Our robot-combat team is entering the heavyweight class and needs a four-wheeled combat robot with a spinning hammer rotor across its full width.
The drivers must have it five months from order, to practise before the first event.

1. One robot this year. Parts and outside work should cost no more than €12,000.
2. It may weigh at most 99.8 kg ready to fight, which is the class limit.
3. It must fit our crate, 1,050 mm wide, 1,100 mm long and 450 mm high, with its aerial on.
4. The rotor must be at least as wide as the robot over its wheels, turn at 2,450 rpm, store at least 2 kJ and be up to speed within 3 s.
5. A blow of 20 kN, about 20 times an opponent's weight, may land on any striking point. It must not bend or stop the weapon.
6. It must reach 5 m/s, turn on the spot, and push up to the limit of tyre grip on a painted steel floor.
7. It must keep driving upside down. It must survive a landing on one wheel at four times its weight, and a ram at 5 m/s by a robot as heavy as itself.
8. Our chargers and spares are for 24 V. A fight lasts 3 minutes. Packs are charged outside the robot and must be changed within 10 minutes.
9. Arena rules: marshals must be able to cut all power from outside with a 6 mm hexagon key, see that power is on, and lock the rotor with their 12 mm pin. If the radio signal is lost, drive to wheels and rotor must be cut within 0.5 s.
10. The maker is a general machine shop with one machinist. There is no money or time for moulds, dies or casting patterns.

The designer's answer:

**What the fight asks**

1. I work from four load cases.
   - Blow: 20 kN on the outermost head, at a radius of 107.5 mm, gives 2,150 N m about the shaft.
   - Landing: 4 × 99.8 × 9.81 = 3.9 kN on one wheel.
   - Ram: ½ × 99.8 × 5² = 1,250 J.
   - Push: at an assumed grip of 0.9, each side slips at about 50 N m.

**A rotor wider than the wheels**

2. Eight separate bars stand on one shaft. A drum of the same reach, 10 mm thick and 900 long, would weigh π × 0.205 × 0.010 × 0.9 × 7,850 = 45.5 kg. The whole bar rotor weighs about 26.1 kg.
3. The rotor is 920 wide over its end plates and the wheels are 832 over their caps, so the rotor spans them. Its heads alone span 880, which covers the tyres and the caps too. Between the two outer heads on each side, 71 mm stays open.
4. Each bar is 25 mm 42CrMo4 plate with two welded heads. Its keyways lie at 45° to its length, so a bar turned over stands a quarter turn on. One bar design and two straight rows of keyways then serve all eight. Near each end a bar has a 13 mm hole in line with the supports' own, since a pin through the support alone would let the rotor swing until a bar met it. A blow brings at most 20 × 46 = 920 N m to the bar there, or 920 N m / 8,100 mm³ = 114 MPa, which the steel bears easily.
5. The inertia is about 0.074 kg m², so the rotor stores ½ × 0.074 × 257² = 2.4 kJ.

**Holding the shaft when a head stops**

6. The shaft is 35 mm, 42CrMo4 at 45 HRC, with a yield of about 1,250 MPa. The outer head's far edge lies 190 mm beyond the bearing, so a blow there brings 20 × 190 = 3,800 N m. A 30 mm shaft would see 3,800 N m / 2,651 mm³ = 1,430 MPa and bend.
7. At 35 mm the weakest section is the double keyway just inside the support. It carries 3,800 × 443.5/500 = 3,370 N m, or about 1,080 MPa in bending, and about 1,150 MPa together with the blow's torque.
8. The bearings are bought size 207 pillow blocks, since the budget rules out special housings. Their feet are slotted and could slide, so each block stands on a 16 mm ledge of its support, which takes the blow.
9. The supports are milled from 50 mm 6061 plate. Their skids are 8 mm above the floor. When the nose dips they land while the heads are still 9 mm clear, so the floor takes the reaction.
10. The supports' tops, at 240 mm, are horns for running upside down. The robot then rests on the horns and the rear tyres, with the heads clear.

**Turning the rotor**

11. A 24 V motor of 4,900 rpm drives through 15 and 30 teeth, which gives 2,450 rpm. Its controller's limit of 390 A gives about 18 N m, so 36 N m at the rotor. If that falls evenly with speed, the time constant is 0.074 × 257 / 36 = 0.53 s, and 95% of speed comes in about 1.6 s.
12. A slip hub set to 20 N m spares the motor's key at a blow. It doesn't protect against a jam; there the controller folds back the current.
13. The motor sits on a slotted plate with 15 mm of travel. Removing two 12.7 mm pitches of chain needs 12.7 mm.

**Four wheels from two motors**

14. One motor drives both wheels of a side. Four motors would add 2 × 1.72 = 3.4 kg, and the class limit leaves 1.8 kg at most.
15. The ratio is 72/18 × 38/12 = 12.7. One chain stage with a 12-tooth sprocket would need a wheel sprocket about 460 mm across, twice the tyre. A closed spur stage therefore comes first.
16. Speed is 6,000 / 12.7 × π × 0.23 / 60 = 5.7 m/s. Slip asks 50 / 12.7 = 3.9 N m of a motor that gives about 6.5 N m at its controller's limit of 170 A, before losses.
17. Each 25 mm axle runs in a bought flanged unit outside the wall and a 6003 bearing in the inner rail. The tyre's outer edge lies 84 mm beyond the unit. A landing on that edge gives 3,900 × 84 / 1,534 = 214 MPa in the axle, 3.9 × (1 + 84/104) = 7.1 kN on the unit and 3.9 × 84/104 = 3.15 kN on the rail's bearing. Their static ratings are about 7.8 and 3.25 kN. With the wheel 30 mm further out they would take 8.2 and 4.3 kN, and their races could dent. The rims therefore reach in over the units' nuts, 2.5 mm clear of them.
18. Tyres are 230 mm kart slicks with foam inserts. They stand above the 198 mm body, so the rear pair still drives upside down.

**A frame with no weight to spare**

19. The side walls are stock 160 × 40 × 5 channel in 6061. They are bolted and dowelled to bulkheads pocketed from 30 mm plate. Stock sections suit the budget and the five months.
20. Two 12 mm inner rails carry the drives, and the chains run between rail and wall. Each rail is also the cover of its gear case.
21. The floor is 3 mm aluminium. A plain steel sheet of that size would add 0.61 × 0.67 × 0.003 × (7,850 − 2,700) = 6.3 kg.
22. The lid is 8 mm clear polycarbonate, so marshals can see the power lamp.

**Supply that can start everything at once**

23. Two 25.6 V, 10 Ah packs give 20 Ah / 0.05 h = 400 A on average over a fight. That equals the rating of their four 100 A string fuses. With all controllers at their limits the draw is 170 + 170 + 390 = 730 A, for about half a second.
24. Power runs from the plus bar through the master switch and a 500 A contactor to a live bar, then through one fuse per controller. The main cables are 35 mm², the weapon's 16 mm² and the drives' 10 mm².
25. A small board drops the contactor 0.1 s after valid pulses stop. The controllers ride on rubber buffers, clear of the rear bulkhead.
26. No cable crosses a moving joint and there are no hoses.

**Making one robot**

- Walls, cross bars, angles and copper bars: sawn from stock and drilled, with straight ends.
- Rails, floor, plates and rotor bars: laser-cut flat; bores and threads follow.
- Bulkheads, supports and gear housings: milled from plate, with pocket radii that suit a normal cutter.
- Hubs, rims, axles, sleeves and collars: turned.
- Rotor shaft: keyways milled and ends tapped, then hardened and ground.
- Battery tray, straps and controller carrier: bent from sheet and flat bar. Lid: routed.
- Gears: hobbed, case-hardened and ground in the bore.
- Heads: welded to their bars before both are hardened and tempered.
- Chain shoes and terminal rail: milled acetal.
- Bought: motors, bearings, chains, steel sprockets, tyres, packs, controllers, switches and contactor.

**Assembly and service**

1. Stack the rotor from the middle outward.
2. Build each drive on its rail.
3. Bolt supports and front panel to the front bulkhead. Add rails, floor beam and controllers.
4. Fit axles, chains and shoes, then the rear bulkhead, walls, bearing units and wheels.
5. Fit the floor, weapon motor and rotor. Close and tension the chain.
6. Fit contactor, shelf and receiver, and wire them. Raise the battery tray from below, then fit the cross members, lid and rim.

For a pack change, six screws release the tray. It drops far enough on slack leads to pull four plugs. Four more bolts free the straps that hold the packs.

**Check against the brief**

1. Cost: not costed. Stock sections, catalogue bearings and the absence of tooling serve it, but parts and outside work must be priced against the €12,000 before release.
2. Mass: about 98.0 kg estimated, perhaps 98.7 with powder, weld metal and grease. To be weighed; the reserve is then 1.1 kg. The changes named below will take the robot over the limit, so weight must come out elsewhere.
3. Size: met, at 920 × 976 × 392 mm with the aerial.
4. Rotor: width met. Speed and the 1.6 s spin-up are to be tested, and the energy with them: 2 kJ needs 91% of full speed.
5. Blow: the shaft isn't shown to hold. It has 8% in hand on an approximate yield, and the notches at its keyways' ends can use that up, so a thicker one has to be worked out with the new blocks named here. Nor is it shown that the rotor keeps turning: 0.074 × 257 / 2,150 = 9 ms of such a blow would stop it, and the team has yet to be asked how long one lasts. The ends of the keyways, the heads' welds and the supports are to be tested. The near bearing is missed: it takes 20 × 690/500 = 28 kN against a static rating of about 15 kN, so its races may dent. Inspect it after each fight and carry spares. Both blocks must give way to bought ones with roller bearings rated above 28 kN; the supports' seats have to be worked out for them. A dead stop of an outer bar against the arena wall can still bend the overhang; this stays open, and the thicker shaft must be sized for it too.
6. Drive: 5.7 m/s and push to slip by calculation; to be tested. The sides drive separately, so it turns on the spot.
7. Upside down: by geometry the rear wheels drive while the horns slide; to be tested. Landing: the axle and its flanged unit hold by calculation, even on the tyre's outer edge, but the rail's bearing has only 3% in hand. It misses if a front wheel lands under full drive: the chain adds 6.5 × 12.7 / 0.058 × 82/104 = 1,120 N across it, so it takes √(3.15² + 1.12²) = 3.3 kN. A bearing of higher static rating must replace it. Ram: to be tested; the rear bulkhead's 4 mm webs are its thin places, and their strength against the 1,250 J must be worked out first.
8. 24 V: the packs are 25.6 V, but the need stays open until the team confirms that its chargers suit LiFePO4 cells. Fight time and pack change: to be tested.
9. Key access and visible lamp: met while the robot stands upright, missed while it lies upside down, since it must be turned over first. To spare marshals that, it needs a second master switch in series, reached through the floor, and a second lamp that shows there; their places and the way of the 35 mm² cables have to be worked out. The pin goes in from the side through a bar and its support, so the rotor can't swing. It must reach about 100 mm in from the bar's outer face, which is to be checked with the marshals' pin. Signal loss: designed for 0.1 s, to be tested.
10. Shop: met without moulds, dies or patterns. Hobbing, hardening and grinding go outside. The five months depend on them and are still to be confirmed.

I have yet to put the rotor's new bearing blocks and thicker shaft, the rails' stronger axle bearings and the second switch and lamp into the model that follows. All of them hold up its release, and so does the weight they add.

design.py (build123d, millimetres) builds the pieces and their assembly, and ends with product, the parts list, where each made piece names the folder of its shop programs. Its other words: bodies: what moves as one, the first standing still; joins: how the copies of a body hold; joints: a tree, each at 0 in the pose drawn; couples: gears, screws, belts and cables; rolls: how it runs on the floor; cables: drawn only; order: each copy with the way it comes from, and how far; show: about six seconds of the product at work; along: threaded on before the wire is fixed; yearly: how many are made in a year; spec: the ratings, loads, sizes and flows of such a product; drives: what moves each axis. Part 1 of 4:

FILE: design.py
"""Heavyweight combat robot: four driven wheels and a full-width rotor of eight hammer bars."""
import math

from build123d import *


# ---------------------------------------------------------------- frame
WIDTH, LENGTH, HEIGHT = 610, 670, 198
RIM_W, RIM_T, LID_T = 45, 5, 8
BELLY, FLOOR_T = 22, 3
DECK, EAVES = BELLY + FLOOR_T, HEIGHT - RIM_T - LID_T  # foot and top of the walls
WALL_H, WALL_MID = EAVES - DECK, (EAVES + DECK) / 2
CHANNEL_FLANGE, CHANNEL_T = 40, 5
WEB_X = WIDTH / 2 - CHANNEL_T  # inner face of a side wall
BULKHEAD_T, BULKHEAD_FLANGE, BULKHEAD_RIB = 30, 8, 6
FRONT_WEB, SUPPORT_WEB, REAR_WEB = 5, 14, 4
POCKET_R, POCKET_CUT, CENTRE_CUT = 10, 18, 40
RAIL_RIB, END_POCKET_X, END_POCKET_Z = (206, 228), 284, (40, 160)
NOTCH_X, NOTCH_R = 259, 4.9  # room for the side wall's flanges
TONGUE_PLAY, TONGUE_LEAD = 1, 2  # the wall's upper flange lies on the bulkhead's tongue, the lower one clears it
WALL_SCREW_Y, WALL_SCREW_Z = 22, (50, 100, 150)
WALL_DOWEL, WALL_DOWEL_Z, WALL_DOWEL_IN, WALL_DOWEL_SLOT = (6, 16), 125, 11, 2  # the rear dowel stands in a slot
RIM_SCREW_IN = RIM_W / 2
RIM_SCREW_X = (-142, 0, 142)
RIM_SCREW_Y = (RIM_SCREW_IN, 180, 266, 396, 520, LENGTH - RIM_SCREW_IN)
SIDE_SCREW_X = WIDTH / 2 - RIM_SCREW_IN
FLOOR_SIDE_Y, FLOOR_RAIL_Y = (60, 245, 425, 610), (60, 230, 400, 522, 620)
BEAM, BEAM_Y, BEAM_SCREW_X, BEAM_SCREW_Z = (12, 25), 311, (-150, -70, 10, 90, 170), (31, 44)  # from rail to rail, between the weapon motor and the packs
STIFFENER_L, STIFFENER_W, STIFFENER_T, STIFFENER_Y, STIFFENER_SCREW_X = 352, 20, 3, 514, (-168, -100, 168)  # an angle behind the hatch
LID_HOLE, KEY_HOLE, KEY_SLOT, AXLE_HOLE = 8, 14, 10, 40
PANEL_W, PANEL_Z, PANEL_T = 400, (42, 142), 3
PANEL_SCREWS = [(s * 190, z) for s in (-1, 1) for z in (54, 130)]
CENTRE_BOLT_Z, PANEL_LUG = 152, 36
RAIL_X, RAIL_T, RAIL_GROOVE = 210, 12, 3  # RAIL_X is the inner face
RAIL_MID, RAIL_OUT = RAIL_X + RAIL_T / 2, RAIL_X + RAIL_T
LID_PIN, LID_PIN_IN = (RAIL_MID, 12), 10  # under the front rim: the lid fits one way only
RAIL_END = BULKHEAD_T - RAIL_GROOVE
RAIL_SCREW_Z = {"front": (50, 105, 160), "rear": (50, 92, 135)}
RAIL_TOP, RAIL_NOSE, RAIL_HUMP = 150, 172, 160
RAIL_WINDOWS = [(52, 46, 135, 84), (150, 46, 272, 130), (286, 54, 410, 116)]
CROSS_BAR, CROSS_BAR_Y, CROSS_L = 12, (262, 405), 528
ANGLE_Y, ANGLE_W, ANGLE_H, ANGLE_T = 510, 35, 30, 5
ANGLE_SCREW_Y = ANGLE_Y + 21

# ---------------------------------------------------------------- chains, to ISO 606
CHAIN_08B = dict(pitch=12.7, roller=8.51, inner=7.75, over=11.3, pin=4.45, pin_l=17, high=11.81, waist=9.4, plate=1.55, tooth=7.2)
CHAIN_06B = dict(pitch=9.525, roller=6.35, inner=5.72, over=8.53, pin=3.28, pin_l=13.5, high=8.26, waist=8.26, plate=1.05, tooth=5.3)


def pitch_radius(chain, teeth):
    return chain["pitch"] / 2 / math.sin(math.pi / teeth)


def chain_reach(chain, n1, n2, links, rise):
    """How far apart along y two sprockets stand, whose heights differ by rise."""
    r1, r2, c = pitch_radius(chain, n1), pitch_radius(chain, n2), links * chain["pitch"] / 2
    for _ in range(40):
        a = math.asin((r1 - r2) / c)
        c = (links - n1 * (0.5 + a / math.pi) - n2 * (0.5 - a / math.pi)) * chain["pitch"] / 2 / math.cos(a)
    return math.sqrt(c * c - rise * rise)


def polar(r, angle, about=(0, 0)):
    return (about[0] + r * math.cos(math.radians(angle)), about[1] + r * math.sin(math.radians(angle)))


def chain_pins(chain, c1, n1, c2, n2, links, gap):
    """The pins (y, z) of a chain whose first sprocket has a tooth gap at that angle, and the angle of a gap of the second. Its slack hangs in the run back."""
    r1, r2, c = pitch_radius(chain, n1), pitch_radius(chain, n2), math.dist(c1, c2)
    line, lean = math.degrees(math.atan2(c2[1] - c1[1], c2[0] - c1[0])), math.degrees(math.asin((r1 - r2) / c))
    leave, back = line + 90 - lean, line - 90 + lean
    run, wrap = c * math.cos(math.radians(lean)) / chain["pitch"], n2 * (0.5 - lean / 180)
    loose = links - run - wrap - n1 * (0.5 + lean / 180)
    bow = math.sqrt(max(0, 24 * (1 - run / loose)))
    first, pins = (leave - gap) * n1 / 360 % 1, []
    for s in (first + k for k in range(links)):
        if s < run:
            pins.append(polar(s * chain["pitch"], leave - 90, polar(r1, leave, c1)))
        elif s < run + wrap:
            pins.append(polar(r2, leave - (s - run) * 360 / n2, c2))
        elif s < run + wrap + loose:
            turn = bow * (s - run - wrap) / loose
            pins.append(polar((s - run - wrap) * chain["pitch"] * (1 - turn ** 2 / 24), back - 90 + math.degrees(bow - turn) / 2, polar(r2, back, c2)))
        else:
            pins.append(polar(r1, back - (s - run - wrap - loose) * 360 / n1, c1))
    return pins, leave - (first - run) % 1 * 360 / n2


# ---------------------------------------------------------------- rotor
ROTOR = (-167, 125)
SHAFT_D, ROTOR_L, SHAFT_PLAY = 35, 920, 0.01  # h6 in the pillow blocks
ROTOR_BORE = SHAFT_D + 0.03  # of bars and collars
BAR_X = (-425, -324, -176, -62, 62, 176, 324, 425)
BAR_ANGLE, BAR_KEY_ANGLES = 41, (45, 225)  # with its keyways at 45 degrees, a bar turned over stands a quarter turn on
ROTOR_KEY_ANGLE = BAR_ANGLE + BAR_KEY_ANGLES[0]
BAR_T, BAR_REACH, BAR_END_W, BAR_HUB_W, BAR_HUB_R, BAR_CORNER = 25, 88, 44, 62, 80, 2.5
TIP_R, HEAD_L, HEAD_W, HEAD_H, HEEL_L, HEEL_DROP = 102, 68, 30, 26, 21, 7  # the striking edge sweeps a radius of 107.5
HEAD_SLOT, HEAD_ROOT = BAR_END_W + 0.2, 2
HEAD_SEAT = BAR_REACH - (TIP_R - HEAD_H)  # depth of the slot that takes the bar's end
COLLAR_D, COLLAR_W, COLLAR_SLIT, COLLAR_SCREW_R, COLLAR_SEAT, COLLAR_BORE = 56, 15, 1.6, 22.5, 6.5, 10
SHAFT_L = 2 * (BAR_X[-1] + BAR_T / 2 + COLLAR_W)
END_PLATE_D, END_PLATE_T = 42, (ROTOR_L - SHAFT_L) / 2  # screwed to each end of the shaft, it stops the outer collar
ROTOR_KEY = dict(b=10, h=8, l=35, deep=5)  # the keyway of a square-ended DIN 6885 B key that bears over the whole bar; two to a bar
ROTOR_SPROCKET_KEY = dict(ROTOR_KEY, l=28)  # DIN 6885 A
SUPPORT_X, SUPPORT_T, SUPPORT_LEAN = 250, 50, 15
SUPPORT_FOOT, SUPPORT_TOP, SUPPORT_SHOULDER, SUPPORT_BACK = 30, 240, -63, 183  # upside down, the robot slides on these horns with the heads 8 off the floor
SKID_Z, SKID_Y, SKID_HEEL, SKID_LEAD = 8, -136, -96, 8  # when the robot pitches, the skids land while the heads are 9 off the floor
LEDGE, UPPER_LEDGE, LEDGE_PLAY = 16, 8, 1  # the pillow block stands on the lower ledge, which takes the blow
SUPPORT_WINDOW, SUPPORT_NOSE_WALL, SUPPORT_WINDOW_R = (-38, -64, 62, 150), 18, 12  # rear edge, front of the top edge, bottom, top
LOCK_HOLE, LOCK_HOLE_D = (-96, 132), 13  # a 12 mm pin through it and the hole of the bar beside it locks the rotor
SUPPORT_RIM, SUPPORT_POCKET = 10, 14  # a pocket in each side
SUPPORT_SCREW_Z, SUPPORT_DOWEL_Z = (60, 103, 146), (81, 125)
PILLOW = dict(high=47.6, long=167, wide=48, bolts=127, slot=(20, 17), foot=18, top=92, body=44, bolt=14)  # size 207
INSERT_207 = dict(bore=SHAFT_D, seat=72, outer=19, ring=46.1, long=33.6, track=18.8)  # HC207, up to its locking collar
LOCK_COLLAR_D, LOCK_COLLAR_W, LOCK_SCREW_AT = 55.6, 17.5, 6
RING_ENDS = (SUPPORT_X + INSERT_207["track"] - INSERT_207["long"] - LOCK_COLLAR_W, SUPPORT_X + INSERT_207["track"])
SLEEVE_D, SHORT_SLEEVE_L, LONG_SLEEVE_L = 54, RING_ENDS[0] - BAR_X[5] - BAR_T / 2 - COLLAR_W, BAR_X[6] - BAR_T / 2 - COLLAR_W - RING_ENDS[1]
SLEEVE_SCREW_AT = 16
PILLOW_SEAT = polar(PILLOW["high"], -SUPPORT_LEAN, ROTOR)  # middle of the foot on the support's nose

# ---------------------------------------------------------------- motors and weapon drive
MOTOR_D, MOTOR_BELL, MOTOR_SHAFT_D, MOTOR_SHAFT_L = 76, 22, 12.7, 44.5
MOTOR_PILOT, MOTOR_PCD, MOTOR_KEY_AT = 32, 50.8, 24
MOTOR_KEY = dict(b=3.2, h=3.2, l=24, deep=1.6)
WEAPON_MOTOR_L, DRIVE_MOTOR_L, MOTOR_Z = 170, 102, 90
MOTOR_LEAD_GAP, MOTOR_LEAD_OUT, END_LEAD_AT, END_LEAD_OUT = 24, 44, 12, 2  # the drive motors' leads leave by the end
ROTOR_TEETH, MOTOR_TEETH, WEAPON_LINKS, WEAPON_CHAIN_X, ROTOR_SPROCKET_L, ROTOR_HUB = 30, 15, 86, -117, 28, 56
SLIP_HUB = dict(d=45, long=33, flange=11, ring=5, spring=2, nut=41, screw_at=10)  # size 0; it spares the motor's key and shaft at a blow
WEAPON_MOTOR = (ROTOR[0] + chain_reach(CHAIN_08B, ROTOR_TEETH, MOTOR_TEETH, WEAPON_LINKS, ROTOR[1] - MOTOR_Z), MOTOR_Z)
WEAPON_PINS, WEAPON_MOTOR_ANGLE = chain_pins(CHAIN_08B, ROTOR, ROTOR_TEETH, WEAPON_MOTOR, MOTOR_TEETH, WEAPON_LINKS, ROTOR_KEY_ANGLE)
WEAPON_FACE_X = -87
CHAIN_SLOT_W, CHAIN_SLOT_H, CHAIN_SLOT_Z = 28, 26, (61, 157)
SLED_X, SLED_Y, SLED_T = (-92, 162), (-70, 58), 8
SLED_SLOTS = [(x, s * 48) for x in (-74, 12) for s in (-1, 1)]
SLED_SLACKEN, SLED_TIGHTEN, SLED_WINDOW = 2, 13, (-24, -32, 34, 22)  # it takes up two pitches of chain
CLAMP_X, CLAMP_T, CLAMP_R, CLAMP_EAR, CLAMP_STEP, CLAMP_CORNER = (-56, 46), 20, 46, 56, (40, 22), 20
CLAMP_BORE, CLAMP_SLIT, CLAMP_SCREW_Y, CLAMP_FOOT_Y = MOTOR_D + 0.05, 2, 47, 32
CLAMP_DROP = MOTOR_Z - DECK - SLED_T

# ---------------------------------------------------------------- wheel drive
TYRE_D, TYRE_W, TYRE_SHOULDER, BEAD_SQUEEZE = 230, 88, 4, 2
AXLE_Z = TYRE_D / 2
GEAR_AXIS = (488, MOTOR_Z)
MODULE, PINION_TEETH, GEAR_TEETH, FACE_W, BACKLASH = 1.5, 18, 72, 14, 0.08
GEAR_CENTRES = MODULE * (PINION_TEETH + GEAR_TEETH) / 2
DRIVE_MOTOR = (GEAR_AXIS[0] + GEAR_CENTRES, MOTOR_Z)
PINION_ANGLE = 180 / PINION_TEETH
PINION_HUB, PINION_L, PINION_SCREW_AT = 22, 24, 19
GEAR_BOSS, GEAR_L, GEAR_HOLES, GEAR_HOLE_D, GEAR_HOLE_PCD = 24, 15.5, 6, 24, 64
GEAR_HUB, GEAR_RIM, GEAR_WEB, GEAR_WEB_R = 30, 94, 5, 2  # both sides are recessed between hub and rim, for weight
GEAR_RECESS = (FACE_W - GEAR_WEB) / 2
HOUSING_T, HOUSING_FLOOR, HOUSING_R, HOUSING_TAIL_R = 26, 9, 63, 43
CAVITY_R, CAVITY_TAIL_R, CAVITY_BLEND, HOUSING_EAR, HOUSING_EAR_AT = 57.5, 22, 6, 8, 65  # the joint face runs unbroken past the rear axle's bore
HOUSING_X = RAIL_X - HOUSING_T
HOUSING_BOSS_D, HOUSING_BOSS_L, HOUSING_RELIEF = 38, 22, 32  # sets the gear shaft's bearings 47.5 apart
MOUNT_T, MOUNT_SPIGOT, MOUNT_SPIGOT_L, MOUNT_EAR, MOUNT_EAR_AT = 6, 38, 4, 7, 45  # the motor comes off inboard with its flange and pinion
MOUNT_EARS = [polar(MOUNT_EAR_AT, a) for a in (-90, 0, 90)]
DRIVE_FACE_X = HOUSING_X - MOUNT_T
HOUSING_EARS = [polar(HOUSING_EAR_AT, a) for a in (135, 180, 225)]
HOUSING_SCREWS = [HOUSING_EARS[0], HOUSING_EARS[2], (52, 41), (52, -41)]
HOUSING_DOWELS = [HOUSING_EARS[1], (GEAR_CENTRES + 37, 0)]
MOTOR_SCREWS = [polar(MOTOR_PCD / 2, a) for a in (45, 135, 225, 315)]
BEARING_6003, BEARING_6903 = dict(bore=17, ring=22.8, d=35, w=10), dict(bore=17, ring=21.2, d=30, w=7)
BEARING_LIP, END_PLAY = 2.5, 0.3
PINION_POCKET_D, PINION_POCKET_DEEP = 26, 10  # blind, since the rail is the gear case's cover
JOURNAL = BEARING_6003["bore"] + 0.005  # k5 in both sizes of bearing
GEAR_X, GEAR_BORE, PILOT_BORE, SPIGOT_BORE = RAIL_X - GEAR_L, BEARING_6003["bore"] + 0.02, MOTOR_PILOT + 0.05, MOUNT_SPIGOT + 0.05
DRIVE_SHAFT_L = GEAR_X + PINION_L - DRIVE_FACE_X  # a drive motor's shaft is cut flush with its pinion
DRIVE_TEETH, WHEEL_TEETH, FRONT_LINKS, REAR_LINKS = 12, 38, 106, 48
REAR_SLACK = 0.25  # the short chain's centres stand so much closer than taut
FRONT_AXLE = (GEAR_AXIS[0] - chain_reach(CHAIN_06B, DRIVE_TEETH, WHEEL_TEETH, FRONT_LINKS, AXLE_Z - MOTOR_Z), AXLE_Z)
REAR_AXLE = (GEAR_AXIS[0] + chain_reach(CHAIN_06B, DRIVE_TEETH, WHEEL_TEETH, REAR_LINKS, AXLE_Z - MOTOR_Z) - REAR_SLACK, AXLE_Z)
FRONT_PINS, FRONT_ANGLE = chain_pins(CHAIN_06B, GEAR_AXIS, DRIVE_TEETH, FRONT_AXLE, WHEEL_TEETH, FRONT_LINKS, 0)
REAR_PINS, REAR_ANGLE = chain_pins(CHAIN_06B, GEAR_AXIS, DRIVE_TEETH, REAR_AXLE, WHEEL_TEETH, REAR_LINKS, 0)
FLANGE_UNIT = dict(side=95, hub=68, bolts=70, hole=12, foot=14, high=27, mid=16, out=35.8)  # UCF205
INSERT_205 = dict(bore=25, seat=52, outer=17, ring=33.7, long=34.1, track=14.3)
AXLE_D, AXLE_PLAY, AXLE_COLLAR, AXLE_COLLAR_L, AXLE_NECK = 25, 0.03, 30, 5, 22
AXLE_BORE, AXLE_BORE_L = 12, 92  # from the inner end, for weight; the axle is solid in the flanged unit and beyond
SPACER_D, OUTER_SPACER_L, SPACER_BORE = 32, 4, 25.2
RING_OUT = WIDTH / 2 + FLANGE_UNIT["out"]
DRIVE_SPROCKET_L, DRIVE_SPROCKET_HUB, SUPPORT_RING = 20, 25, (17.1, 24, 2)  # the ring passes the end screw's clamp on to the bearing, the gear and the shaft's collar
SPROCKET_END = RAIL_X + BEARING_6003["w"] + SUPPORT_RING[2] + 2 * DRIVE_SPROCKET_L  # outer end of both sprocket stacks
INNER_SPACER_L = RING_OUT - INSERT_205["long"] - SPROCKET_END
REAR_CHAIN_X = SPROCKET_END - CHAIN_06B["tooth"] / 2
FRONT_CHAIN_X = REAR_CHAIN_X - DRIVE_SPROCKET_L
WHEEL_SPROCKET_L, WHEEL_SPROCKET_HUB = DRIVE_SPROCKET_L + CHAIN_06B["tooth"], 42
SPROCKET_HOLES, SPROCKET_HOLE_D, SPROCKET_HOLE_PCD = 6, 22, 74
GEAR_SHAFT_X, GEAR_SHAFT_COLLAR, GEAR_SHAFT_END = HOUSING_X - HOUSING_BOSS_L + HOUSING_FLOOR - BEARING_6903["w"], 21, 15
GEAR_SHAFT_STEP = SPROCKET_END - 2 * DRIVE_SPROCKET_L - 0.5 - GEAR_SHAFT_X
GEAR_SHAFT_L = SPROCKET_END - 0.7 - GEAR_SHAFT_X
GEAR_KEY, DRIVE_KEY = dict(b=5, h=5, l=12, deep=3), dict(b=5, h=5, l=32, deep=3)  # DIN 6885 A
GEAR_KEY_X, DRIVE_KEY_X = GEAR_X + GEAR_L / 2, SPROCKET_END - DRIVE_SPROCKET_L
SPROCKET_KEY, HUB_KEY = dict(b=8, h=7, l=20, deep=4), dict(b=8, h=7, l=50, deep=4)  # DIN 6885 A
HUB_X, HUB_L, HUB_D, HUB_FLANGE_D, HUB_FLANGE_T, HUB_FLANGE_AT = RING_OUT + OUTER_SPACER_L, 63, 40, 82, 10, 2  # the rims reach in over the flanged units' nuts, which spares the bearings at a landing
SPROCKET_KEY_X, HUB_KEY_X = SPROCKET_END - WHEEL_SPROCKET_L / 2, HUB_X + HUB_L / 2
AXLE_X = RAIL_OUT - BEARING_6003["w"]
AXLE_L = HUB_X + HUB_L - 1 - AXLE_X
RIM_BEAD, RIM_LIP, RIM_SEAT, RIM_WALL, RIM_WEB, RIM_ROOT = 127, 146, 34, 2.5, 4, 2  # five-inch kart rim
RIM_BOLTS, RIM_PCD = 6, 64
WHEEL_X = HUB_X + HUB_FLANGE_AT + HUB_FLANGE_T + RIM_WEB
CAP_D, CAP_T = 54, 8
SHOE_Y, SHOE_T, SHOE_TOP, SHOE_NOSE, SHOE_TRAVEL = (255, 415), 28, 170, 8, 15  # it slides down to take up the chain
SHOE_HUMP, SHOE_HUMP_Y = 182, (272, 280, 340)
SHOE_SCREWS, SHOE_ROWS = [(290, 158), (342, 158)], 3  # the rail has a row of holes for each length of travel: two pitches of chain in all
REAR_SHOE_Y, REAR_SHOE_Z, REAR_SHOE_T, REAR_SHOE_STEP = (453, 507), (143, 184), 42, 492  # its tongue reaches over the short chain
REAR_SHOE_NOSE_Y, REAR_SHOE_NOSE, REAR_SHOE_TRAVEL = 513, 7.5, 26  # it takes up a pitch
REAR_SHOE_SCREWS = [(462, 152), (482, 152)]
SHOE_WASHER = (6.4, 18)  # ISO 7093, wide enough to clamp the acetal on both sides of a slot

# ---------------------------------------------------------------- electrics
PACK, PACK_X, PACK_Y, STUB_L = (132, 108, 96), 42, 399, 4
PACK_SOCKETS, PACK_SOCKET_Z = (-32, 32), 15  # low, so that the plugs come out under the floor with the tray
PACK_PLUG, PLUG_NOSE, PLUG_POLES = (26, 13, 20), (22, 10, 10), 13  # QS8
TRAY_T, TRAY_LIP, TRAY_Y = 4, 25, (318, 484, 534)  # the tray closes the floor's hatch from below, and comes out with the packs
PAD_T, PAD_SQUEEZE, END_PAD = 6, 2, (78, 18)
PACK_Z = BELLY + PAD_T - PAD_SQUEEZE
PACK_CENTRES = [PACK_X + s * PACK[0] / 2 for s in (-1, 1)]
TRAY_L = 2 * (PACK[0] + PAD_T - PAD_SQUEEZE)
STRAP_W, STRAP_T, STRAP_BOLT_Y, STRAP_FOOT_Y, STRAP_PLAY = 20, 3, 71, 81, 1
STRAP_H = PACK_Z + PACK[2] - BELLY
HATCH_Y, HATCH_ROOM, PLUG_HATCH_W, PLUG_HATCH_LAP = 60, 1.5, 230, 4  # the hatch runs on under the plugs to the stiffener
TRAY_SCREW_X, FINGER_HOLE, FINGER_Y = ((-116, 0, 116), (-105, 0, 105)), 22, 498  # front and rear row: the tray fits one way only
SHELF_Z, SHELF_T, SHELF_Y, SHELF_X, SHELF_TAB_Y, SHELF_SCREW_Y = 134, 3, (354, 476), 182, 392, (363, 383)
SHELF_TOP = SHELF_Z + SHELF_T
SHELF_WINDOWS = [(-112, 392, 20, 462), (44, 392, 84, 462)]  # under the terminal rail
TUB_Y, TUB_H, TUB_BASE, TUB_WALL, TUB_CORNER, COVER_T = (385, 469), 31, 13, 8, 4.2, 3  # the terminal rail has a walled room for each bar, and a clear cover
BUS_W, BUS_T, BUS_Y, BUS_ROOM = 30, 6, 412, 1
BARS = {"Minus bar": (-119, -27), "Live bar": (-17, 27), "Plus bar": (37, 91)}  # from left to right
TUB_X = (BARS["Minus bar"][0] - BUS_ROOM - TUB_WALL, BARS["Plus bar"][1] + BUS_ROOM + TUB_WALL)
LUG_PITCH, FUSE_PITCH, FRONT_ROW_Y, LUG_ROW_Y = 13, 14, BUS_Y - 7, BUS_Y + 9
MINUS_LUGS, PLUS_LUGS = [-112 + LUG_PITCH * k for k in range(7)], [44 + LUG_PITCH * k for k in range(4)]
FUSE_X, HEAVY_LUG_X, BOARD_LUG_X = [-9 + FUSE_PITCH * k for k in range(3)], (5, 64), MINUS_LUGS[0]
BUS_FIXINGS = {"Minus bar": (-96, -40), "Live bar": (-10, 20), "Plus bar": (46, 82)}
FUSE = dict(holes=30, long=41, wide=11, body=(14, 12, 8), t=1)  # MIDI
POST = dict(d=8, long=10, head=11, t=1.5)  # a headed brass insert: each fuse's far end is clamped on its head, clear of the acetal
POST_Y, POST_STEP_Y, POST_STEP_Z = LUG_ROW_Y + FUSE["holes"], LUG_ROW_Y + 23, TUB_BASE + BUS_T - POST["t"]
BUS_TOP = SHELF_TOP + TUB_BASE + BUS_T
LUG = dict(size=6, ring=11, t=2, barrel=7.6, neck=11.5, long=9)  # tube lugs with their sleeves
WEAPON_LUG = dict(size=6, ring=12, t=2, barrel=8.3, neck=13, long=11)
HEAVY_LUG = dict(size=8, ring=16, t=2.4, barrel=11.4, neck=16, long=15)
BOARD_LUG = dict(size=6, ring=11, t=0.8, barrel=4, neck=8, long=10)
MAIN_D, WEAPON_D, POWER_D, RECEIVER_LEAD_D, THIN_D = 10, 7.5, 6, 3, 2  # cables of 35, 16 and 10 mm2, and the thin ones
SWITCH, SWITCH_STUD, SWITCH_STUD_Z, SWITCH_SCREW, STUD_L = (50, 45, 38), 12, 20, 15, 10
MASTER, ISOLATOR, ISOLATOR_LIFT = (156, 450), (135, WEAPON_MOTOR[0] - 2), 45
CONTACTOR, CONTACTOR_AT, CONTACTOR_SCREW = (104, 70, 90), (-152, 353), (38, 22)
CONTACTOR_STUDS, CONTACTOR_STUD_D, COIL_TAGS, TAG_L = [(-36, -12), (-10, -26)], 13, [(10, -4), (22, -4)], 6
FEED_FUSE, FEED_FUSE_AT, FEED_FUSE_SCREW = (16, 28, 16), (-162, 378), 8
CARRIER_Y, CARRIER_T, CARRIER_Z, CARRIER_TAB = 631, 4, (127, 159), 583  # the controllers ride on rubber, clear of the rear armour
BUFFER = dict(d=15, h=15, plate=1.5, stud=10, nut=4)  # M4
BUFFER_Y, BUFFER_Z = (592, 616), 141
CONTROLLER, CONTROLLER_X, CONTROLLER_Z, CONTROLLER_SCREW = (62, 56, 44), (-52, 40, 107), 150, 18
CONTROLLER_STUDS, CONTROLLER_STUD_UP, CONTROLLER_SOCKET_UP = (-21, -7, 7, 21), -6, 12  # battery minus, motor, motor, battery plus
LAMP_X, LAMP_D, LAMP_L, LAMP_SCREW, LAMP_TAG = -114, 42, 56, 13, (6, 24, 30)
RECEIVER, RECEIVER_AT, RECEIVER_PLATE, RECEIVER_PAD_T = (34, 56, 14), (-170, 212), (74, 60), 4
RECEIVER_SCREW_Y, RECEIVER_JACK_X = (196, 232), 13
AERIAL_AT, AERIAL_D, AERIAL_L, AERIAL_LEAN = (-62, 160), 4, 230, 4  # a springy whip behind the rear wall
AERIAL_BASE, AERIAL_OUT, AERIAL_THREAD_L = (14, 22), 9, 14
BOARD, BOARD_AT, BOARD_T, BOARD_HOLE_IN, STANDOFF_L = (52, 76), (-156, 434), 1.6, 4.5, 10
BOARD_HOLES = [(i * (BOARD[0] / 2 - BOARD_HOLE_IN), j * (BOARD[1] / 2 - BOARD_HOLE_IN)) for i in (-1, 1) for j in (-1, 1)]
BOARD_TOP = SHELF_Z + STANDOFF_L + BOARD_T
BOARD_PLUGS = {"supply": (-8, -31), "coil": (8, -31), "receiver": (-21, 12), "left": (-11.5, 33), "right": (0, 33), "weapon": (11.5, 33), "lamp": (20, -8)}
PLUG_H, PLUG_PITCH = 7, 2.5  # JST XH

# ---------------------------------------------------------------- holes and other shared features
PITCH = {3: 0.5, 4: 0.7, 5: 0.8, 6: 1, 8: 1.25, 10: 1.5, 12: 1.75, 14: 2}
TAP_DRILL = {3: 2.5, 4: 3.3, 5: 4.2, 6: 5, 8: 6.8, 10: 8.5, 12: 10.2, 14: 12}
CLEAR = {3: 3.4, 4: 4.5, 5: 5.5, 6: 6.6, 8: 9, 10: 11, 12: 13.5}
CLINCH_HOLE, STANDOFF_HOLE, STUD_HOLE, LEAD_IN, KEY_ROOM, KEY_CORNER = 6.4, 4.2, 10, 0.5, 0.4, 0.5
SMALL_WASHER_T, WASHER_T, LARGE_WASHER_T, HEAVY_WASHER_T = 0.8, 1.6, 3, 6
PRESS, SLIP = 0.02, 0.02  # a hole is so much under or over what goes into it
BASE = (Align.CENTER, Align.CENTER, Align.MIN)
UP, DOWN = (0, 0, 1), (0, 0, -1)


def plain(at, along, d, depth):
    return dict(at=at, along=along, d=d, depth=depth)


def sunk(at, along, size, depth):
    """For an ISO 10642 head."""
    return dict(plain(at, along, CLEAR[size], depth), countersink=round(2.24 * size, 2))


def tapped(at, along, size, thread):
    return dict(plain(at, along, TAP_DRILL[size], thread + 3 * PITCH[size]), tap=size, tap_depth=thread)


def reamed(at, along, d, depth):
    return dict(plain(at, along, round(d - 0.2, 1), depth), ream=round(d, 2))


def drill(holes):
    """Cuts a table of holes from the part being built."""
    for hole in holes:
        with Locations(Plane(origin=hole["at"], z_dir=hole["along"])):
            Cylinder(hole.get("ream", hole["d"]) / 2, hole["depth"], align=BASE, mode=Mode.SUBTRACT)
            if "tap" in hole:
                Cylinder(hole["tap"] / 2, hole["tap_depth"], align=BASE, mode=Mode.SUBTRACT)
            if "countersink" in hole:
                Cone(hole["countersink"] / 2, hole["d"] / 2, (hole["countersink"] - hole["d"]) / 2, align=BASE, mode=Mode.SUBTRACT)


def seat(at, along, d, depth):
    """A bored seat with its lead-in."""
    with Locations(Plane(origin=at, z_dir=along)):
        Cylinder(d / 2, depth, align=BASE, mode=Mode.SUBTRACT)
        Cone(d / 2 + LEAD_IN, d / 2, LEAD_IN, align=BASE, mode=Mode.SUBTRACT)


def outline(points, radius=0):
    with BuildSketch(mode=Mode.PRIVATE) as sketch:
        with BuildLine():
            Polyline(*points, close=True)
        make_face()
        if radius:
            fillet(sketch.vertices(), radius)
    return sketch.sketch


def window(x0, y0, x1, y1, radius):
    return outline([(x0, y0), (x1, y0), (x1, y1), (x0, y1)], radius)


def cut(sketch, z0, z1):
    extrude(Pos(0, 0, z0) * sketch, amount=z1 - z0, dir=UP, mode=Mode.SUBTRACT)


def turned(profile):
    """Revolves a half section of (radius, z) about z."""
    revolve(Plane.XZ * outline(profile), axis=Axis.Z)


def bush_profile(bore, d, length, edge=LEAD_IN):
    a, b = bore / 2, d / 2
    return [(a + edge, 0), (b - edge, 0), (b, edge), (b, length - edge), (b - edge, length), (a + edge, length), (a, length - edge), (a, edge)]


def key_top(bore, key):
    return bore / 2 + key["h"] - key["deep"] + KEY_ROOM


def hub_keyway(bore, key, angle=0):
    cut(Rot(0, 0, angle) * window(0, -key["b"] / 2, key_top(bore, key), key["b"] / 2, KEY_CORNER), -HUB_L, HUB_L)


def key_plane(d, key, z):
    """The floor of a keyway on the +x side of a shaft that lies along z."""
    return Plane(origin=(d / 2 - key["deep"], 0, z), x_dir=UP, z_dir=(1, 0, 0))


def keyway_outline(d, key, z):
    with BuildSketch(key_plane(d, key, z), mode=Mode.PRIVATE) as slot:
        SlotOverall(key["l"], key["b"])
    return slot.sketch


def shaft_keyway(d, key, z):
    extrude(keyway_outline(d, key, z), amount=key["h"], mode=Mode.SUBTRACT)


# ---------------------------------------------------------------- frame pieces
def side_wall_holes(side):
    """x runs back along the robot, y up from the middle of the web (down on the right wall), z inward."""
    web = [plain((y, -side * (z - WALL_MID), 0), UP, CLEAR[8], CHANNEL_T) for y in (WALL_SCREW_Y, LENGTH - WALL_SCREW_Y) for z in WALL_SCREW_Z]
    half = FLANGE_UNIT["bolts"] / 2
    web += [plain((y + i, -side * (z + j - WALL_MID), 0), UP, STUD_HOLE, CHANNEL_T) for y, z in (FRONT_AXLE, REAR_AXLE) for i in (-half, half) for j in (-half, half)]
    web += [reamed((WALL_SCREW_Y, -side * (WALL_DOWEL_Z - WALL_MID), 0), UP, WALL_DOWEL[0] + SLIP, CHANNEL_T)]
    top = [plain((y, -side * WALL_H / 2, RIM_SCREW_IN), (0, side, 0), CLINCH_HOLE if y in RIM_SCREW_Y[1:-1] else CLEAR[5], CHANNEL_T) for y in RIM_SCREW_Y]
    foot = [plain((y, side * WALL_H / 2, RIM_SCREW_IN), (0, -side, 0), CLINCH_HOLE, CHANNEL_T) for y in FLOOR_SIDE_Y]
    return web, top + foot


def dowel_slot(side):
    with BuildSketch(mode=Mode.PRIVATE) as slot:
        with Locations((LENGTH - WALL_SCREW_Y, -side * (WALL_DOWEL_Z - WALL_MID))):
            SlotCenterToCenter(WALL_DOWEL_SLOT, WALL_DOWEL[0] + 0.05)
    return slot.sketch


def make_left_wall():
    with BuildPart() as wall:
        with BuildSketch(Plane.YZ):
            Rectangle(WALL_H, CHANNEL_FLANGE, align=(Align.CENTER, Align.MIN))
            with Locations((0, CHANNEL_T)):
                Rectangle(WALL_H - 2 * CHANNEL_T, CHANNEL_FLANGE, align=(Align.CENTER, Align.MIN), mode=Mode.SUBTRACT)
        extrude(amount=LENGTH)
        with Locations(*[(y, z - WALL_MID) for y, z in (FRONT_AXLE, REAR_AXLE)]):
            Cylinder(AXLE_HOLE / 2, CHANNEL_T, align=BASE, mode=Mode.SUBTRACT)
        cut(dowel_slot(-1), 0, CHANNEL_T)
        for holes in side_wall_holes(-1):
            drill(holes)
    return wall.part


def make_right_wall():
    return mirror(make_left_wall(), about=Plane.XZ)


def bulkhead_outline():
    """x across, y the height above the floor; z runs into the robot."""
    low, high, c = DECK + CHANNEL_T + TONGUE_PLAY, EAVES - CHANNEL_T, TONGUE_LEAD
    half = [(NOTCH_X, DECK), (NOTCH_X, low), (WEB_X - c, low), (WEB_X, low + c), (WEB_X, high - c), (WEB_X - c, high), (NOTCH_X, high), (NOTCH_X, EAVES)]
    with BuildSketch(mode=Mode.PRIVATE) as sketch:
        add(outline(half + [(-x, y) for x, y in half[::-1]]))
        fillet([v for v in sketch.vertices() if abs(abs(v.X) - NOTCH_X) < 0.1 and DECK + 1 < v.Y < EAVES - 1], NOTCH_R)
    return sketch.sketch


def bulkhead_pockets(front):
    """Each pocket and the web that it leaves."""
    low, high, rib, c = DECK + BULKHEAD_FLANGE, EAVES - BULKHEAD_FLANGE, BULKHEAD_RIB / 2, POCKET_CUT
    pockets = []
    for s in (-1, 1):
        for a, b, corner in ((rib, RIM_SCREW_X[-1] - rib, CENTRE_CUT if front else c), (RIM_SCREW_X[-1] + rib, RAIL_RIB[0], c)):
            points = [(a + c, low), (b - c, low), (b, low + c), (b, high - c), (b - c, high), (a + corner, high), (a, high - corner), (a, low + c)]
            pockets.append((outline([(s * x, y) for x, y in points], POCKET_R), FRONT_WEB if front else REAR_WEB))
        pockets.append((window(s * RAIL_RIB[1], END_POCKET_Z[0], s * END_POCKET_X, END_POCKET_Z[1], POCKET_R), SUPPORT_WEB if front else REAR_WEB))
    return pockets


def rail_grooves():
    return [window(s * RAIL_MID - RAIL_T / 2 - 0.1, DECK - 8, s * RAIL_MID + RAIL_T / 2 + 0.1, EAVES + 8, 0) for s in (-1, 1)]


def chain_slots(x):
    return [window(x - CHAIN_SLOT_W / 2, z - CHAIN_SLOT_H / 2, x + CHAIN_SLOT_W / 2, z + CHAIN_SLOT_H / 2, 6) for z in CHAIN_SLOT_Z]


def bulkhead_edge_holes(front):
    holes = [tapped((x, EAVES, RIM_SCREW_IN), (0, -1, 0), 5, 14) for x in RIM_SCREW_X]
    holes += [tapped((x, DECK, RIM_SCREW_IN), (0, 1, 0), 5, 12) for x in RIM_SCREW_X]
    holes += [tapped((s * SIDE_SCREW_X, EAVES - CHANNEL_T, RIM_SCREW_IN), (0, -1, 0), 5, 10) for s in (-1, 1)]
    holes += [reamed((s * WEB_X, WALL_DOWEL_Z, WALL_SCREW_Y), (-s, 0, 0), WALL_DOWEL[0] - PRESS, WALL_DOWEL_IN) for s in (-1, 1)]
    holes += [reamed((-LID_PIN[0], EAVES, LID_PIN[1]), (0, -1, 0), 5 - PRESS, LID_PIN_IN)] if front else []
    return holes + [tapped((s * WEB_X, z, WALL_SCREW_Y), (-s, 0, 0), 8, 20) for s in (-1, 1) for z in WALL_SCREW_Z]


def bulkhead_face_holes(front):
    holes = [plain((s * RAIL_MID, z, RAIL_END), DOWN, CLEAR[6], RAIL_END) for s in (-1, 1) for z in RAIL_SCREW_Z["front" if front else "rear"]]
    if not front:
        return holes + [plain((*AERIAL_AT, REAR_WEB), DOWN, CLEAR[8], REAR_WEB)]
    holes += [plain((s * SUPPORT_X, z, SUPPORT_WEB), DOWN, CLEAR[10], SUPPORT_WEB) for s in (-1, 1) for z in SUPPORT_SCREW_Z]
    holes += [reamed((s * SUPPORT_X, z, SUPPORT_WEB), DOWN, 8 - PRESS, SUPPORT_WEB) for s in (-1, 1) for z in SUPPORT_DOWEL_Z]
    holes += [plain((x, z, FRONT_WEB), DOWN, CLEAR[5], FRONT_WEB) for x, z in PANEL_SCREWS]
    return holes + [tapped((0, CENTRE_BOLT_Z, BULKHEAD_T), DOWN, 12, BULKHEAD_T)]


def bulkhead(front):
    with BuildPart() as wall:
        extrude(bulkhead_outline(), amount=BULKHEAD_T, dir=UP)
        for pocket, web in bulkhead_pockets(front):
            cut(pocket, web, BULKHEAD_T)
        for groove in rail_grooves():
            cut(groove, RAIL_END, BULKHEAD_T)
        if front:
            for slot in chain_slots(-WEAPON_CHAIN_X):
                cut(slot, 0, BULKHEAD_T)
        drill(bulkhead_face_holes(front) + bulkhead_edge_holes(front))
    return wall.part


def make_front_bulkhead():
    return bulkhead(front=True)


def make_rear_bulkhead():
    return bulkhead(front=False)


def rail_outline():
    """x runs back along the robot, y is the height above the floor; z runs outward from the inner face."""
    lug, ledge, end = EAVES - CROSS_BAR, EAVES - ANGLE_T, LENGTH - RAIL_END
    first, second = (y - CROSS_BAR / 2 - 2 for y in CROSS_BAR_Y)
    points = [(RAIL_END, DECK), (end, DECK), (end, RAIL_TOP), (ANGLE_Y + 55, RAIL_TOP), (ANGLE_Y + ANGLE_W, ledge), (ANGLE_Y + 8, ledge), (ANGLE_Y + 8, RAIL_TOP + 3),
              (ANGLE_Y - 4, RAIL_TOP + 3), (ANGLE_Y - 12, RAIL_HUMP), (second + 28, RAIL_HUMP), (second + 16, lug), (second, lug), (second, SHELF_Z), (SHELF_Y[0] - 4, SHELF_Z),
              (SHELF_Y[0] - 4, lug), (first, lug), (first - 10, RAIL_TOP), (RAIL_END + 45, RAIL_TOP), (RAIL_END + 25, RAIL_NOSE), (RAIL_END, RAIL_NOSE)]
    with BuildSketch(mode=Mode.PRIVATE) as sketch:
        add(outline(points, 2))
        for box in RAIL_WINDOWS:
            add(window(*box, 14), mode=Mode.SUBTRACT)
    return sketch.sketch


RAIL_SEAT, RAIL_BORE = BEARING_6003["d"] - PRESS, BEARING_6003["d"] - 2 * BEARING_LIP


def rail_seats():
    """Centre, the face that it is bored from, and its direction."""
    return [(GEAR_AXIS, 0, UP), (FRONT_AXLE, RAIL_T, DOWN), (REAR_AXLE, RAIL_T, DOWN)]


def rail_face_holes():
    y, z = GEAR_AXIS
    holes = [plain((y + a, z + b, 0), UP, CLEAR[5], RAIL_T) for a, b in HOUSING_SCREWS]
    holes += [reamed((y + a, z + b, 0), UP, 5 + SLIP, RAIL_T) for a, b in HOUSING_DOWELS]
    holes += [plain((BEAM_Y, z, 0), UP, CLEAR[5], RAIL_T) for z in BEAM_SCREW_Z] + [tapped((y, BUFFER_Z, 0), UP, 4, RAIL_T) for y in BUFFER_Y]
    shoes = [(y, z - k * SHOE_TRAVEL) for y, z in SHOE_SCREWS for k in range(SHOE_ROWS)] + REAR_SHOE_SCREWS
    return holes + [tapped((*p, 0), UP, 6, RAIL_T) for p in shoes]


def rail_edge_holes():
    mid = RAIL_T / 2
    holes = [tapped((RAIL_END, z, mid), (1, 0, 0), 6, 15) for z in RAIL_SCREW_Z["front"]]
    holes += [tapped((LENGTH - RAIL_END, z, mid), (-1, 0, 0), 6, 15) for z in RAIL_SCREW_Z["rear"]]
    holes += [tapped((y, DECK, mid), (0, 1, 0), 5, 12) for y in FLOOR_RAIL_Y]
    tops = [(y, EAVES - CROSS_BAR) for y in CROSS_BAR_Y] + [(y, SHELF_Z) for y in SHELF_SCREW_Y] + [(y, RAIL_TOP) for y in RECEIVER_SCREW_Y]
    return holes + [tapped((*p, mid), (0, -1, 0), 5, 12) for p in tops] + [tapped((ANGLE_SCREW_Y, EAVES - ANGLE_T, mid), (0, -1, 0), 5, 17)]


def make_right_rail():
    with BuildPart() as rail:
        extrude(rail_outline(), amount=RAIL_T, dir=UP)
        for centre, face, along in rail_seats():
            seat((*centre, face), along, RAIL_SEAT, BEARING_6003["w"])
            drill([plain((*centre, 0), UP, RAIL_BORE, RAIL_T)])
        drill([plain((*DRIVE_MOTOR, 0), UP, PINION_POCKET_D, PINION_POCKET_DEEP)] + rail_face_holes() + rail_edge_holes())
    return rail.part


def make_left_rail():
    return mirror(make_right_rail(), about=Plane.XY)


FLOOR_SCREWS = [(x, y) for x in RIM_SCREW_X for y in (RIM_SCREW_IN, LENGTH - RIM_SCREW_IN)] + [(s * RAIL_MID, y) for s in (-1, 1) for y in FLOOR_RAIL_Y] + [(x, BEAM_Y) for x in BEAM_SCREW_X]
SIDE_FLOOR_SCREWS = [(s * SIDE_SCREW_X, y) for s in (-1, 1) for y in FLOOR_SIDE_Y]
SLED_BOLTS = [(x, WEAPON_MOTOR[0] + y) for x, y in SLED_SLOTS]
STRAP_BOLTS = [(x, PACK_Y + s * STRAP_BOLT_Y) for x in PACK_CENTRES for s in (-1, 1)]
STIFFENER_ROW = STIFFENER_Y + STIFFENER_W - 8
STIFFENER_SCREWS = [(x, STIFFENER_ROW) for x in STIFFENER_SCREW_X]
FRONT_TRAY_SCREWS, REAR_TRAY_SCREWS = ([(PACK_X + x, y) for x in row] for row, y in zip(TRAY_SCREW_X, (PACK_Y - STRAP_BOLT_Y, STIFFENER_ROW)))
TRAY_SCREWS = FRONT_TRAY_SCREWS + REAR_TRAY_SCREWS
CONTACTOR_SCREWS = [(CONTACTOR_AT[0] + s * CONTACTOR_SCREW[0], CONTACTOR_AT[1] + s * CONTACTOR_SCREW[1]) for s in (-1, 1)]
RIM_SCREWS = [(s * SIDE_SCREW_X, y) for s in (-1, 1) for y in RIM_SCREW_Y] + [(x, y) for y in (RIM_SCREW_IN, LENGTH - RIM_SCREW_IN) for x in RIM_SCREW_X]


def plan():
    return window(-WIDTH / 2, 0, WIDTH / 2, LENGTH, 3)


def make_floor():
    with BuildPart() as floor:
        with BuildSketch():
            add(plan())
            with Locations((PACK_X, PACK_Y)):  # the hatch, with notches for the straps' feet
                RectangleRounded(TRAY_L + 2 * (TRAY_T + HATCH_ROOM), 2 * HATCH_Y, 4, mode=Mode.SUBTRACT)
                with GridLocations(PACK[0], 0, 2, 1):
                    RectangleRounded(STRAP_W + 2 * HATCH_ROOM, 2 * (STRAP_FOOT_Y + HATCH_ROOM), 2, mode=Mode.SUBTRACT)
            add(window(PACK_X - PLUG_HATCH_W / 2, PACK_Y, PACK_X + PLUG_HATCH_W / 2, STIFFENER_Y - HATCH_ROOM, 6), mode=Mode.SUBTRACT)
            screws = FLOOR_SCREWS + SIDE_FLOOR_SCREWS + CONTACTOR_SCREWS + STIFFENER_SCREWS + REAR_TRAY_SCREWS
            for d, spots in ((CLEAR[5], screws), (CLINCH_HOLE, FRONT_TRAY_SCREWS), (CLEAR[8], SLED_BOLTS)):
                with Locations(*spots):
                    Circle(d / 2, mode=Mode.SUBTRACT)
        extrude(amount=FLOOR_T)
    return floor.part


BEAM_HOLES = ([tapped((s * RAIL_X, 0, z - DECK), (-s, 0, 0), 5, 15) for s in (-1, 1) for z in BEAM_SCREW_Z] + [tapped((x, 0, 0), UP, 5, 11) for x in BEAM_SCREW_X])
STIFFENER_HOLES = [plain((x, y - STIFFENER_Y, 0), UP, CLINCH_HOLE, STIFFENER_T) for x, y in STIFFENER_SCREWS + REAR_TRAY_SCREWS]


def make_floor_beam():
    with BuildPart() as beam:
        Box(2 * RAIL_X, *BEAM, align=BASE)
        drill(BEAM_HOLES)
    return beam.part


def angle_section(length, width, height, thickness, holes):
    with BuildPart() as angle:
        with BuildSketch(Plane.YZ):
            Rectangle(width, thickness, align=Align.MIN)
            Rectangle(thickness, height, align=Align.MIN)
        extrude(amount=length / 2, both=True)
        drill(holes)
    return angle.part


def make_floor_stiffener():
    return angle_section(STIFFENER_L, STIFFENER_W, STIFFENER_W, STIFFENER_T, STIFFENER_HOLES)


def make_front_panel():
    with BuildPart() as panel:
        with BuildSketch():
            add(window(-PANEL_W / 2, PANEL_Z[0], PANEL_W / 2, PANEL_Z[1], 4))
            with Locations((0, CENTRE_BOLT_Z)):
                Circle(PANEL_LUG / 2)
                Circle(CLEAR[12] / 2, mode=Mode.SUBTRACT)
            for slot in chain_slots(WEAPON_CHAIN_X):
                add(slot, mode=Mode.SUBTRACT)
            with Locations(*PANEL_SCREWS):
                Circle(CLEAR[5] / 2, mode=Mode.SUBTRACT)
        extrude(amount=PANEL_T)
    return panel.part


def key_slot():
    """The weapon switch moves with the motor plate."""
    with BuildSketch(mode=Mode.PRIVATE) as slot:
        with Locations((ISOLATOR[0], ISOLATOR[1] + (SLED_TIGHTEN - SLED_SLACKEN) / 2)):
            SlotCenterToCenter(SLED_TIGHTEN + SLED_SLACKEN, KEY_SLOT, rotation=90)
    return slot.sketch


def make_lid():
    with BuildPart() as lid:
        with BuildSketch():
            add(plan())
            with Locations(*RIM_SCREWS, LID_PIN):
                Circle(LID_HOLE / 2, mode=Mode.SUBTRACT)  # wide, so that the lid can grow with heat
            with Locations(MASTER):
                Circle(KEY_HOLE / 2, mode=Mode.SUBTRACT)  # for the switches' hexagon key
            add(key_slot(), mode=Mode.SUBTRACT)
        extrude(amount=LID_T)
    return lid.part


def rim_holes(along):
    return [sunk((x, 0, RIM_T), DOWN, 5, RIM_T) for x in along]


def make_side_rim():
    with BuildPart() as strip:
        extrude(window(0, -RIM_W / 2, LENGTH, RIM_W / 2, 1), amount=RIM_T, dir=UP)
        drill(rim_holes(RIM_SCREW_Y))
    return strip.part


def make_end_rim():
    with BuildPart() as strip:
        with BuildSketch():
            RectangleRounded(WIDTH - 2 * RIM_W - 0.6, RIM_W, 1)
        extrude(amount=RIM_T)
        drill(rim_holes(RIM_SCREW_X))
    return strip.part


CROSS_BAR_HOLES = [sunk((s * RAIL_MID, 0, CROSS_BAR / 2), DOWN, 5, CROSS_BAR) for s in (-1, 1)]
ANGLE_HOLES = [sunk((s * RAIL_MID, ANGLE_SCREW_Y - ANGLE_Y, 0), UP, 5, ANGLE_T) for s in (-1, 1)]


def make_cross_bar():
    with BuildPart() as bar:
        Box(CROSS_L, CROSS_BAR, CROSS_BAR)
        drill(CROSS_BAR_HOLES)
    return bar.part


def make_cross_angle():
    return angle_section(CROSS_L, ANGLE_W, ANGLE_H, ANGLE_T, ANGLE_HOLES)


# ---------------------------------------------------------------- rotor pieces
def nose(z, inside=0):
    """The point at height z of the support's leaning nose, or of a line inside it."""
    lean = math.radians(SUPPORT_LEAN)
    return (PILLOW_SEAT[0] + (z - PILLOW_SEAT[1]) * math.tan(lean) + inside / math.cos(lean), z)


def on_nose(along, proud=0):
    """A point so far up the nose from the middle of the pillow block's seat, and so far before it."""
    return polar(-proud, -SUPPORT_LEAN, polar(along, 90 - SUPPORT_LEAN, PILLOW_SEAT))


PILLOW_BOLTS = [on_nose(s * PILLOW["bolts"] / 2) for s in (-1, 1)]
SEAT_ENDS = (-PILLOW["long"] / 2, PILLOW["long"] / 2 + LEDGE_PLAY)
SUPPORT_HOLES = ([tapped((0, z, SUPPORT_T / 2), (-1, 0, 0), 10, 24) for z in SUPPORT_SCREW_Z] + [reamed((0, z, SUPPORT_T / 2), (-1, 0, 0), 8 + SLIP, 14) for z in SUPPORT_DOWEL_Z]
                 + [tapped((*p, SUPPORT_T / 2), (*polar(1, -SUPPORT_LEAN), 0), PILLOW["bolt"], 30) for p in PILLOW_BOLTS]
                 + [plain((*LOCK_HOLE, SUPPORT_POCKET), UP, LOCK_HOLE_D, SUPPORT_T - 2 * SUPPORT_POCKET)])

SUPPORT_CORNERS = [(0, SUPPORT_FOOT), (0, SUPPORT_BACK), (SUPPORT_SHOULDER, SUPPORT_TOP), nose(SUPPORT_TOP), nose(SUPPORT_FOOT)]


def support_outline():
    """Before the pillow block's seat is cut from its nose."""
    toe = nose(SKID_Z + SKID_LEAD, -LEDGE)
    with BuildSketch(mode=Mode.PRIVATE) as sketch:
        add(outline([*SUPPORT_CORNERS[:3], nose(SUPPORT_TOP, -UPPER_LEDGE), on_nose(SEAT_ENDS[1] - 6, UPPER_LEDGE), on_nose(SEAT_ENDS[0] + 6, LEDGE), toe,
                     (toe[0] + SKID_LEAD, SKID_Z), (SKID_Y, SKID_Z), (SKID_HEEL, SUPPORT_FOOT)]))
        heel = sketch.vertices().sort_by_distance((SKID_HEEL, SUPPORT_FOOT))[0]
        corners = [v for v in sketch.vertices() if v != heel]
        fillet(heel, SUPPORT_WINDOW_R)
        fillet([v for v in sketch.vertices() if any(v.distance_to(corner) < 0.01 for corner in corners)], 2)
    return sketch.sketch


def pillow_seat():
    return outline([on_nose(along, proud) for along, proud in ((SEAT_ENDS[0], 0), (SEAT_ENDS[1], 0), (SEAT_ENDS[1], 2 * LEDGE), (SEAT_ENDS[0], 2 * LEDGE))])


def support_window():
    back, front, low, high = SUPPORT_WINDOW
    return outline([(back, low), (back, high), (front, high), nose(low, SUPPORT_NOSE_WALL)], SUPPORT_WINDOW_R)


def support_pocket():
    with BuildSketch(mode=Mode.PRIVATE) as sketch:
        add(outline(SUPPORT_CORNERS))
        offset(amount=-SUPPORT_RIM, kind=Kind.INTERSECTION)
        fillet(sketch.vertices(), POCKET_R)
    return sketch.sketch


def make_rotor_support():
    with BuildPart() as support:
        extrude(support_outline(), amount=SUPPORT_T, dir=UP)
        cut(pillow_seat(), 0, SUPPORT_T)
        for z in (0, SUPPORT_T - SUPPORT_POCKET):
            cut(support_pocket(), z, z + SUPPORT_POCKET)
        cut(support_window(), 0, SUPPORT_T)  # saves weight
        drill(SUPPORT_HOLES)
    return support.part


ROTOR_SPROCKET_KEY_X = WEAPON_CHAIN_X + (CHAIN_08B["tooth"] - ROTOR_SPROCKET_L) / 2
BAR_KEYS = [(SHAFT_D, ROTOR_KEY, x) for x in BAR_X]
ROTOR_KEYS = BAR_KEYS + [(SHAFT_D, ROTOR_SPROCKET_KEY, ROTOR_SPROCKET_KEY_X)]
SHAFT_THREADS = [tapped((0, 0, s * SHAFT_L / 2), (0, 0, -s), 10, 22) for s in (-1, 1)]


def make_rotor_shaft():
    with BuildPart() as shaft:
        Cylinder((SHAFT_D - SHAFT_PLAY) / 2, SHAFT_L)
        chamfer(shaft.edges().filter_by(GeomType.CIRCLE), LEAD_IN)
        drill(SHAFT_THREADS)
        for key in ROTOR_KEYS:
            shaft_keyway(*key)
        for key in BAR_KEYS:
            extrude(Rot(0, 0, 180) * keyway_outline(*key), amount=ROTOR_KEY["h"], mode=Mode.SUBTRACT)
    return shaft.part


END_PLATE_SINK = sunk((0, 0, END_PLATE_T), DOWN, 10, END_PLATE_T)
END_PLATE_PROFILE = [(0, 0), (END_PLATE_D / 2, 0), (END_PLATE_D / 2, END_PLATE_T - 2), (END_PLATE_D / 2 - 2, END_PLATE_T), (0, END_PLATE_T)]


def make_end_plate():
    with BuildPart() as plate:
        turned(END_PLATE_PROFILE)
        drill([END_PLATE_SINK])
    return plate.part


def bar_outline():
    neck = BAR_REACH - HEAD_SEAT - 2
    half = [(neck, -BAR_END_W / 2), (BAR_REACH, -BAR_END_W / 2), (BAR_REACH, BAR_END_W / 2), (neck, BAR_END_W / 2), (0, BAR_HUB_W / 2)]
    with BuildSketch(mode=Mode.PRIVATE) as sketch:
        add(outline(half + [(-x, -y) for x, y in half]))
        fillet([v for v in sketch.vertices() if abs(v.X) < 1], BAR_HUB_R)
        fillet([v for v in sketch.vertices() if abs(v.X) > BAR_REACH - 1], BAR_CORNER)
    return sketch.sketch


BAR_LOCK_HOLES = [plain((s * math.dist(LOCK_HOLE, ROTOR), 0, BAR_T / 2), DOWN, LOCK_HOLE_D, BAR_T) for s in (-1, 1)]


def make_rotor_bar():
    with BuildPart() as bar:
        extrude(bar_outline(), amount=BAR_T / 2, both=True)
        seat((0, 0, BAR_T / 2), DOWN, ROTOR_BORE, BAR_T)
        seat((0, 0, -BAR_T / 2), UP, ROTOR_BORE, BAR_T)
        for angle in BAR_KEY_ANGLES:
            hub_keyway(SHAFT_D, ROTOR_KEY, angle)
        drill(BAR_LOCK_HOLES)
    return bar.part


def make_hammer_head():
    """It strikes toward +x; z points away from the shaft."""
    end, slot, heel = HEAD_L / 2, HEAD_SLOT / 2, HEEL_L - HEAD_L / 2
    with BuildPart() as head:
        with BuildSketch(Plane.XZ) as section:
            Polygon((-end, 0), (-slot, 0), (-slot, HEAD_SEAT), (slot, HEAD_SEAT), (slot, 0), (end, 0), (end, HEAD_H), (heel, HEAD_H), (heel, HEAD_H - HEEL_DROP), (-end, HEAD_H - HEEL_DROP), align=None)
            fillet([v for v in section.vertices() if abs(v.X) < end - 1 and 1 < v.Y < HEAD_H - 1], HEAD_ROOT)
        extrude(amount=HEAD_W / 2, both=True)
    return head.part


COLLAR_PROFILE = [(r, z - COLLAR_W / 2) for r, z in bush_profile(ROTOR_BORE, COLLAR_D, COLLAR_W)]
COLLAR_HOLES = [plain((COLLAR_SCREW_R, COLLAR_SEAT, 0), (0, -1, 0), CLEAR[5], COLLAR_SEAT), tapped((COLLAR_SCREW_R, 0, 0), (0, -1, 0), 5, 20)]


def make_clamp_collar():
    with BuildPart() as collar:
        turned(COLLAR_PROFILE)
        Box(COLLAR_D, COLLAR_SLIT, COLLAR_D, align=(Align.MIN, Align.CENTER, Align.CENTER), mode=Mode.SUBTRACT)
        drill([plain((COLLAR_SCREW_R, COLLAR_SEAT, 0), (0, 1, 0), COLLAR_BORE, COLLAR_D / 2)] + COLLAR_HOLES)
    return collar.part


def bush(profile):
    with BuildPart() as part:
        turned(profile)
    return part.part


SHORT_SLEEVE_PROFILE, LONG_SLEEVE_PROFILE = (bush_profile(SHAFT_D + 0.2, SLEEVE_D, length) for length in (SHORT_SLEEVE_L, LONG_SLEEVE_L))
SLEEVE_HOLES = [tapped((SLEEVE_D / 2, 0, SLEEVE_SCREW_AT), (-1, 0, 0), 6, (SLEEVE_D - SHAFT_D) / 2 + 1)]
INNER_SPACER_PROFILE = bush_profile(SPACER_BORE, SPACER_D, INNER_SPACER_L)
OUTER_SPACER_PROFILE = bush_profile(SPACER_BORE, SPACER_D, OUTER_SPACER_L)


def make_short_sleeve():
    return bush(SHORT_SLEEVE_PROFILE)
